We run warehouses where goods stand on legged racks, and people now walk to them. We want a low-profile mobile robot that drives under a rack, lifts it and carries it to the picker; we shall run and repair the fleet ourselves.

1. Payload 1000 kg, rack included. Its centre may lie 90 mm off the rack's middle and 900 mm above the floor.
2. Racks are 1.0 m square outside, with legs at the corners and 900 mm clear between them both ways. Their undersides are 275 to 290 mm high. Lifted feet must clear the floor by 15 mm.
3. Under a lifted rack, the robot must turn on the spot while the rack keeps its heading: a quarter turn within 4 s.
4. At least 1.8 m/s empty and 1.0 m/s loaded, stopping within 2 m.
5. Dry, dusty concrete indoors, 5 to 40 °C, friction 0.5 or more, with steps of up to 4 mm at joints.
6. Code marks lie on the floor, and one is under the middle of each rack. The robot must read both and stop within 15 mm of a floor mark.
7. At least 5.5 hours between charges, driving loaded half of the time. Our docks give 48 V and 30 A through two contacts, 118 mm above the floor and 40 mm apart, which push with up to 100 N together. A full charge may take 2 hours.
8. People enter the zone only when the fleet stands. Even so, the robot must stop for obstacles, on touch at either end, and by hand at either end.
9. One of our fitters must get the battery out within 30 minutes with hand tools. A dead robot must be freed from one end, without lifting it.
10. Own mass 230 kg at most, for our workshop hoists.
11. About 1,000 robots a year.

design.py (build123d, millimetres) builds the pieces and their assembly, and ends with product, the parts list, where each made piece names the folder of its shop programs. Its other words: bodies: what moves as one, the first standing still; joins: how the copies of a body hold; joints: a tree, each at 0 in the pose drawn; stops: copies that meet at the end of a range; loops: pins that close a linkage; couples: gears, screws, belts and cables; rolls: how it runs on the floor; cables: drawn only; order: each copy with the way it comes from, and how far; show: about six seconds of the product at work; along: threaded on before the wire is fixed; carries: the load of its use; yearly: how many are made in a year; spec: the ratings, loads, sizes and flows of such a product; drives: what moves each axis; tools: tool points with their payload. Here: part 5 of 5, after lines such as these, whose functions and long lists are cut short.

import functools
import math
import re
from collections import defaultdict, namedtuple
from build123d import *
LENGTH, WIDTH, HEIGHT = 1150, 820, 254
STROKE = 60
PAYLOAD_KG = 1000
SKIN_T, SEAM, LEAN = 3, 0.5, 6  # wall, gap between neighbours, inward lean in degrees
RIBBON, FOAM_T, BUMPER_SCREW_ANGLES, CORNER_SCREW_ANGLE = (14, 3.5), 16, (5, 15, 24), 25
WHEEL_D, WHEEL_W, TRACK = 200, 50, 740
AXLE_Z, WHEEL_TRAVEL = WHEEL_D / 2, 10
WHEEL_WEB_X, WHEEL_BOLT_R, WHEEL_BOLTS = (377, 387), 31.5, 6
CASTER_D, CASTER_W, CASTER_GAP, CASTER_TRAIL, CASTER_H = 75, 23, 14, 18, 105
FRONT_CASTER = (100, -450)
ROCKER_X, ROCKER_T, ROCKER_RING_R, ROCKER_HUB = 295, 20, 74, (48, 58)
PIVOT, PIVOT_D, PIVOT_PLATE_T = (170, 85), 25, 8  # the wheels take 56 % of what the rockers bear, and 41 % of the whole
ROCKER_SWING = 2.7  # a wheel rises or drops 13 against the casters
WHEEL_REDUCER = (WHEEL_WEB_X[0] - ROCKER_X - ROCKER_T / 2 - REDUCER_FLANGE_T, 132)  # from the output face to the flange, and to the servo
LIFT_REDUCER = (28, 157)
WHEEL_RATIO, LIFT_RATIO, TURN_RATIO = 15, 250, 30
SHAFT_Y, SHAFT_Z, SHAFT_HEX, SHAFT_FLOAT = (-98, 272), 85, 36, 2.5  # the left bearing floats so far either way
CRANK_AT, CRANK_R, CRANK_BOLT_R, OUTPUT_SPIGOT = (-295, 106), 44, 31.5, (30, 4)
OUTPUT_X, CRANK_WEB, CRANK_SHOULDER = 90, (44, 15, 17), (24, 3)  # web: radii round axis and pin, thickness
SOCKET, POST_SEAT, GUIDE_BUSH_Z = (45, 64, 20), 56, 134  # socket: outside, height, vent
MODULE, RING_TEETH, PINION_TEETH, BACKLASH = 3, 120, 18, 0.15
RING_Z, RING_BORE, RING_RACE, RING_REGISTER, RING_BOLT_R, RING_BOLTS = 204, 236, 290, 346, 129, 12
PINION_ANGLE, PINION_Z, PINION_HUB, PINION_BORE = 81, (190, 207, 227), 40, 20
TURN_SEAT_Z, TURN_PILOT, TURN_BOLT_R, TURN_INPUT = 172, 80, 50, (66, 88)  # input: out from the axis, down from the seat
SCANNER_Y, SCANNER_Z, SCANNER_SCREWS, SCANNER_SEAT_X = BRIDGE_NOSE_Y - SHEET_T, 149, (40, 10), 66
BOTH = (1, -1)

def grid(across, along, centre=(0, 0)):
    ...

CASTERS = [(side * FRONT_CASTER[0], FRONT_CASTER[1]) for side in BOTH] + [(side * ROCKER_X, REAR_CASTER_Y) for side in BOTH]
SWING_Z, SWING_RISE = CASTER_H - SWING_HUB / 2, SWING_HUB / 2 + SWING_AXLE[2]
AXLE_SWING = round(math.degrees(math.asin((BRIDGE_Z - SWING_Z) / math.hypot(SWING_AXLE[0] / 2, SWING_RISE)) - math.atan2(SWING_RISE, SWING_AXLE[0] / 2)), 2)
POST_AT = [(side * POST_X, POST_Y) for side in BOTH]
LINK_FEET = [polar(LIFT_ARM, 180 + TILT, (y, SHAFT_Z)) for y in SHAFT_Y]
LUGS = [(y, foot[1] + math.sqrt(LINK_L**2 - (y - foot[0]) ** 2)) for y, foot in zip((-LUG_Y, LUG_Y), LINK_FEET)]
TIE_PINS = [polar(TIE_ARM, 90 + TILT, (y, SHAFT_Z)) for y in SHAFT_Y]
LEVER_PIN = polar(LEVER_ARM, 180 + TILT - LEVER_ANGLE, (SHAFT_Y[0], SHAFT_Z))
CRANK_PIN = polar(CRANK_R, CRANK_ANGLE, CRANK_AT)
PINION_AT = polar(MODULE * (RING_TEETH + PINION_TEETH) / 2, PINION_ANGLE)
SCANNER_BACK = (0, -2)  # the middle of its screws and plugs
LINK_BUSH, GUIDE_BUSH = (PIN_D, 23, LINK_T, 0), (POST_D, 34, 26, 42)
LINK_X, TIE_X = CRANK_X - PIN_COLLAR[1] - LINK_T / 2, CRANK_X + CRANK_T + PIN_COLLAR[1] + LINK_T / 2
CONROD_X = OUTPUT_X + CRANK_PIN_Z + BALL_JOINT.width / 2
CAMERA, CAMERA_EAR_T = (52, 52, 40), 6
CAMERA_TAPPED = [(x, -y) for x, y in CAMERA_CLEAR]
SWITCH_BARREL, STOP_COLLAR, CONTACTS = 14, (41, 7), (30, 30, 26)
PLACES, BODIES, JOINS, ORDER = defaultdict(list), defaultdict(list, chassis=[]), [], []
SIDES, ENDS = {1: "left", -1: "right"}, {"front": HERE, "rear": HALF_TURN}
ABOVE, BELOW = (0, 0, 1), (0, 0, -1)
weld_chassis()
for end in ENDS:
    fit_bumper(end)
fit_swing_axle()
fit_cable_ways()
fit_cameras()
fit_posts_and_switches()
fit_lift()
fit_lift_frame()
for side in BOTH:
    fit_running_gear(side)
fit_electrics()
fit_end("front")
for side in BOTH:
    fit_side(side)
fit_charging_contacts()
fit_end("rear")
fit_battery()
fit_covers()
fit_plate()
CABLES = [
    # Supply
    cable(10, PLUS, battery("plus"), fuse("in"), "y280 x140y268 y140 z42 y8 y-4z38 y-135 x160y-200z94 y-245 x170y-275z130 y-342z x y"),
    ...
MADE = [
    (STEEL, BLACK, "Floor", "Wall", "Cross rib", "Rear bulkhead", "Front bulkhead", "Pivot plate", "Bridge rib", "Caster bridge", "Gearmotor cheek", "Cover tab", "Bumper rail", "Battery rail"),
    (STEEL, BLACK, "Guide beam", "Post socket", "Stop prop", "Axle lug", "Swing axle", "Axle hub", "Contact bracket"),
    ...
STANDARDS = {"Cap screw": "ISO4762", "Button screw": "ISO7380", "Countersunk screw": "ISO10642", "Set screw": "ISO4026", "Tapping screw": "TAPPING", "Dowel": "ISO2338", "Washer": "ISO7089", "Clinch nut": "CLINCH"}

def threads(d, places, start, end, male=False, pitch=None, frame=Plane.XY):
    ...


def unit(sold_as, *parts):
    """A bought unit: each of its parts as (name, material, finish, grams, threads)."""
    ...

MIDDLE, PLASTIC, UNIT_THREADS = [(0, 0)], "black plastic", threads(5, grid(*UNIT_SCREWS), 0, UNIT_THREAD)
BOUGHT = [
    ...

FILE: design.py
    unit("tubular cable lug 25 mm2, M6", ("Cable lug", "copper", "tin", 13)),
    unit("code reading camera 24 V 6 W with ring lamp, powered over Ethernet", ("Camera", "aluminium", PLASTIC, 210, threads(4, CAMERA_TAPPED, 0, CAMERA_EAR_T))),
    unit("2D laser obstacle scanner 24 V 4 W, 10 m, two field outputs, fault output, test input, Ethernet", ("Scanner", "PC", PLASTIC, 200, threads(4, grid(*SCANNER_SCREWS, SCANNER_BACK), 0, 10))),
    unit("touch display 3.5 inch, 24 V 2 W", ("Display", "glass and PC", "#24406e plastic", 90)),
    unit("emergency stop operator 22 mm, 30 mm head, twist release", ("Stop collar", "PA6", "#e0b020 plastic", 16, threads(22, MIDDLE, -SKIN_T, -SWITCH_BARREL, True, 1.5)), ("Stop head", "PA6", "#c81e14 plastic", 11)),
    unit("contact block 2 NC, 24 V 3 A, with clamping ring", ("Stop contacts", "PA6", PLASTIC, 30, threads(22, MIDDLE, -SKIN_T, -SWITCH_BARREL - 1, pitch=1.5))),
    unit("rotary main switch handle 22 mm, two positions", ("Isolator knob", "PA6", "#c81e14 plastic", 18, threads(22, MIDDLE, -SKIN_T, -SWITCH_BARREL, True, 1.5))),
    unit("contact block 2 NO, 60 V 3 A, with clamping ring", ("Isolator", "PA6", PLASTIC, 30, threads(22, MIDDLE, -SKIN_T, -SWITCH_BARREL - 1, pitch=1.5))),
    unit("key switch operator 22 mm, two positions, stays put, key free at rest only", ("Release lock", "zinc", "chrome", 45, threads(22, MIDDLE, -SKIN_T, -SWITCH_BARREL, True, 1.5))),
    unit("contact block 2 NO + 1 NC, 24 V 3 A, with clamping ring and loop-through terminals", ("Release contacts", "PA6", PLASTIC, 32, threads(22, MIDDLE, -SKIN_T, -SWITCH_BARREL - 1, pitch=1.5))),
    unit("panel push button 16 mm, momentary, flush, 24 V 3 A", ("Button", "aluminium", "#2c2c2e paint", 12, threads(16, MIDDLE, -1, -15, True, 1))),
    unit("LED marker lamp 24 V 0.5 W, smoked lens", ("Lamp", "PC", "#2a1a14 plastic", 5)),
    unit(f"ribbon safety switch {RIBBON[0]} x {RIBBON[1]}, 24 V, with end resistor 8k2", ("Ribbon switch", "TPE", "black rubber", 55)),
    unit("Wi-Fi stub antenna with stud M6", ("Antenna", "ABS", PLASTIC, 18, threads(6, MIDDLE, 0, -6, True))),
    unit("alarm speaker 8 ohm 3 W", ("Speaker", "ABS", PLASTIC, 55)),
]
PIECES = {name: {"folder": name.lower().replace(" ", "_"), "material": material, "finish": finish} for material, finish, *names in MADE for name in names}
PIECES |= {name: piece for parts in BOUGHT for name, piece in parts.items()}
PIECES |= {name: {"bought": name.replace(kind, standard)} for name in PLACES for kind, standard in STANDARDS.items() if name.startswith(kind)}
for name in ("Pin circlip", "Pivot circlip", "Shaft circlip", "Joint snap ring", "Shaft snap ring"):
    PIECES[name]["flexible"] = True

X_AXIS = (1, 0, 0)


def hinge(moves, on, at, axis=X_AXIS, **more):
    return {"name": moves, "type": "hinge", "on": on, "moves": moves, "at": at, "axis": axis, **more}


def geared(rotor, output, ratio, name, copy=1):
    return {"follows": rotor, "drive": output, "ratio": ratio, "between": [f"{name} reducer input-{copy}", f"{name} reducer output-{copy}"], "unit": True}


JOINTS = [
    {"name": "lift", "type": "slide", "on": "chassis", "moves": "lift frame", "at": (*POST_AT[0], GUIDE_BUSH_Z + GUIDE_BUSH[2] / 2), "axis": ABOVE, "range": [0, STROKE]},
    hinge("turntable", "lift frame", (0, 0, RING_Z), ABOVE),
    hinge("pinion", "lift frame", (*PINION_AT, PINION_Z[1]), ABOVE),
    hinge("turn rotor", "lift frame", (PINION_AT[0] - TURN_INPUT[0], PINION_AT[1], TURN_SEAT_Z - TURN_INPUT[1])),
    hinge("crank", "chassis", (OUTPUT_X, *CRANK_AT)),
    hinge("lift rotor", "chassis", (OUTPUT_X - LIFT_REDUCER[1], *CRANK_AT)),
    hinge("connecting rod", "crank", (CONROD_X, *CRANK_PIN)),
    *[hinge(f"{end} shaft", "chassis", (0, y, SHAFT_Z)) for end, y in zip(ENDS, SHAFT_Y)],
    hinge("swing axle", "chassis", (0, FRONT_CASTER[1], SWING_Z), (0, 1, 0), range=[-AXLE_SWING, AXLE_SWING], holds_by="load"),
]
LOOPS = [{"between": ["connecting rod", "front shaft"], "at": (CONROD_X, *LEVER_PIN), "axis": X_AXIS}]
COUPLES = [{"follows": "pinion", "drive": "turntable", "ratio": -RING_TEETH / PINION_TEETH, "between": ["Pinion-1", "Toothed ring-1"]}, geared("turn rotor", "pinion", TURN_RATIO, "Turn"), geared("lift rotor", "crank", LIFT_RATIO, "Lift")]
STOPS_MET, WHEELS = [{"joint": "swing axle", "at": end * AXLE_SWING, "between": ["Swing axle-1", "Caster bridge-1"]} for end in BOTH], []
for k, (side, hand) in enumerate(SIDES.items()):
    JOINTS.append(hinge(f"{hand} tie rod", "front shaft", (side * TIE_X, *TIE_PINS[0])))
    LOOPS.append({"between": [f"{hand} tie rod", "rear shaft"], "at": (side * TIE_X, *TIE_PINS[1]), "axis": X_AXIS})
    for end, foot, lug in zip(ENDS, LINK_FEET, LUGS):
        JOINTS.append(hinge(f"{end} {hand} link", f"{end} shaft", (side * LINK_X, *foot)))
        LOOPS.append({"between": [f"{end} {hand} link", "lift frame"], "at": (side * LINK_X, *lug), "axis": X_AXIS})
    # A rocker swings freely; the floor under its wheel and its caster sets it
    JOINTS.append(hinge(f"{hand} rocker", "chassis", (side * ROCKER_X, *PIVOT), range=[-ROCKER_SWING, ROCKER_SWING], holds_by="load"))
    STOPS_MET += [{"joint": f"{hand} rocker", "at": end * ROCKER_SWING, "between": [f"Rocker-{k + 1}", stop]} for end, stop in zip(BOTH, ("Cross rib-1", "Rear bulkhead-1"))]
    JOINTS += [hinge(f"{hand} wheel", f"{hand} rocker", (side * TRACK / 2, 0, AXLE_Z)), hinge(f"{hand} rotor", f"{hand} rocker", (side * (WHEEL_WEB_X[0] - WHEEL_REDUCER[1]), 0, AXLE_Z))]
    COUPLES.append(geared(f"{hand} rotor", f"{hand} wheel", WHEEL_RATIO, "Wheel", k + 1))
    WHEELS.append([f"{hand} wheel", f"Wheel tread-{k + 1}"])
    for j, (end, on, (x, y)) in enumerate((("front", "swing axle", CASTERS[k]), ("rear", f"{hand} rocker", CASTERS[2 + k]))):
        JOINTS += [hinge(f"{end} {hand} fork", on, (x, y, CASTER_H - 15), ABOVE), hinge(f"{end} {hand} caster", f"{end} {hand} fork", (x, y - CASTER_TRAIL, CASTER_D / 2))]
        WHEELS.append([f"{end} {hand} caster", f"Caster wheels-{2 * k + j + 1}"])

product = {
    "name": "Low-profile lifting mobile robot, 1000 kg",
    "yearly": 1000,
    "pieces": PIECES,
    "bodies": dict(BODIES),
    "joins": JOINS,
    "joints": JOINTS,
    "stops": STOPS_MET,
    "loops": LOOPS,
    "couples": COUPLES,
    "rolls": {"along": (0, -1, 0), "wheels": WHEELS},
    "drives": [
        *[{"joint": f"{hand} wheel", "by": [f"Wheel servo-{k + 1}", f"Wheel servo rotor-{k + 1}"], "rated": 34, "peak": 100, "speed": 1200, "brake": True} for k, hand in enumerate(SIDES.values())],
        # The servo turns the crank (2.4 N m x 250 x 0.85, 12 rpm), which could go right round; given are the least force and the mean speed at the frame
        # The rod bears 0.74 of the lift's force at most: 7.6 kN with the payload. The drive holds the peak to the reducer's 550 N m and 12 kN.
        {"joint": "lift", "by": ["Lift servo-1", "Lift servo rotor-1"], "rated": 14000, "peak": 16000, "speed": 27, "brake": True},
        {"joint": "turntable", "by": ["Turn servo-1", "Turn servo rotor-1"], "rated": 215, "peak": 600, "speed": 90, "brake": True},
    ],
    # Limits of use: the load's centre lies within 100 of the lift's axis and 1000 above the floor at most; the floor's friction is 0.45 or more; edges of 5 are taken rolling; stalled at one, it first backs off by 0.6 m.
    #   Empty it runs at 2 m/s, starts at 1 m/s2 and stops at 1.3. With the lift off its lower switch it runs at 1.2 m/s, starts and corners at 0.4 m/s2 and stops at 0.7.
    #   Each wheel bears 2400 N with a centred load. That stop needs a friction of 0.19, and 0.33 at the limits, where a front caster bears 310 kg and a rear one 275.
    #   No wheel lifts until the load's centre is 210 out in that stop, or 168 to the rear in a start; the stops of rockers and swing axle then catch the chassis.
    "tools": [{"on": "Plate-1", "at": (0, 0, HEIGHT), "payload_kg": PAYLOAD_KG}],
    "carries": [{"on": ["Plate-1"], "newtons": round(9.81 * PAYLOAD_KG)}],
    # Rail 48 V, 150 A peak (wheels 2 x 60, turntable 25, converter 5; the lift runs only at a standstill): battery, fuse 125 A, two contactors in series,
    #   wheel drive; 25 mm2 (10). Links on to the lift drive, 90 A peak: 16 mm2 (8). The isolator's knob switches the battery's own main contactor (4).
    # Charging 48 V, 30 A: contact pads to the battery's charging contactor, which closes once the dock is known; 10 mm2 (6).
    # Rail 24 V, 8 A: the fuse holder's 10 A tap (3), converter, distribution board J1 (5), and from there over five fuses; no two of its plugs are alike:
    #   F1 2.5 A, J2: main controller, with CAN, start and lamp lines (5); it feeds cameras, scanner, display and rear lamps.
    #   F2 4 A, J3: safety controller, with torque-off, brake, reset and key lines (6); it feeds the contactors' coils and all four brakes.
    #   F3 1 A, J4: logic of both drives, with CAN, torque-off, brake and release lines (7), linked from drive to drive (7).
    #   F4 0.5 A, J5 to J7: front lamps over Q1 (4), start button and reset button (3). F5 0.1 A, J8: the release key's feed and its three contacts (4).
    #   F2, F3 and F5 take their 24 V from the converter over D2, or from the service socket over J8, F6 4 A and D3.
    # Wheel servos, 20 A and 60 A peak each: the wheel drive's left and right axes; phases of 2.5 mm2 and brake in one screened cable (12), encoder (5); loops to the rockers.
    # Lift servo, 20 A: the lift drive's first axis; phases and brake (12), encoder (5). Both limit switches: inputs of the main controller (4).
    # Turn servo, 11 A: the lift drive's second axis; phases of 1.5 mm2 and brake (10), encoder (5), home switch (4); loops with slack for the stroke.
    # Main controller: cameras (5), scanner and display (4) by Ethernet, battery by CAN (4), safety controller (4), antennas and speaker (3).
    # Safety controller: both stop buttons on two channels and the scanner's fields (4), both bumper ribbons (3), the wheels' encoder outputs (5),
    #   and each contactor's coil and mirror contact (4); it takes no reset while a mirror contact shows a welded pole.
    #   The scanner's outer field slows the robot. Its inner field, 2 m deep, stops it on the motors: in 1.7 m empty and in 1.15 m loaded. The controller tests that output before every start.
    #   From its recess the scanner sees 55 degrees either way, and not the ground just before the corners; so after such a stop the robot waits for its start button,
    #   and it creeps the first 0.4 m of a start with its alarm on. The scanner is no safety-rated one: the robot works in closed zones, which people enter only when the fleet stands.
    #   A stop button or a bumper stops it on the motors too (stop category 1). At a standstill, or at once if the speed does not fall, the controller
    #   takes the torque off, drops both contactors and cuts both poles of the brakes' 24 V, until reset; the wheels' brakes alone give 1 m/s2 loaded.
    #   Backwards, at the dock and creeping, where only a bumper guards, it holds the speed to 0.05 m/s: 3 to trip the ribbon, 4 in 80 ms and 2 to brake, of 10 of give. There is no fan.
    # Recovery: the isolator is switched off; the key at the tail is turned, and stays so. Its two make contacts lead both poles of the service socket's 24 V over J8, J4 and the wheel drive's
    #   diodes to the wheels' brakes alone, while the button on the supply's lead is held down; that lead has a fuse of 3 A. The break contact tells the safety controller to keep the torque off.
    #   The robot is then pushed, or towed by two flat hooks in the floor's keyholes.
    #   On a dead robot the service socket takes 24 V for safety controller, drives' logic and brakes (4), and a hand charger of 8 A (5), on which the lift can be lowered.
    #   To hoist it, the plate comes off and four eye bolts DIN 580 M10 go into the toothed ring, where their collars bear on its face and all 17 of their thread holds.
    # In brackets: the cable's diameter. Plugs are drawn as part of their units, and the ties along the fixed runs are left out
    "cables": CABLES,
    "order": ORDER,
    "show": [
        {"move": {"roll": -500}, "seconds": 1.3},
        {"move": {"lift": STROKE}, "seconds": 1.3},
        {"move": {"turntable": 90}, "seconds": 1.2},
        {"move": {"roll": 0, "turntable": 180}, "seconds": 1.4},
        {"move": {"lift": 0}, "seconds": 1.2},
    ],
    # Controls and brakes take 120 W, and rolling loaded at 1 m/s for half of the time 115 W; 90 % of the battery's 1680 Wh is used.
    "spec": {"size": [LENGTH, WIDTH, HEIGHT], "grams": 208000, "volts": 48, "watts": 235, "run_hours": 6.4},
}
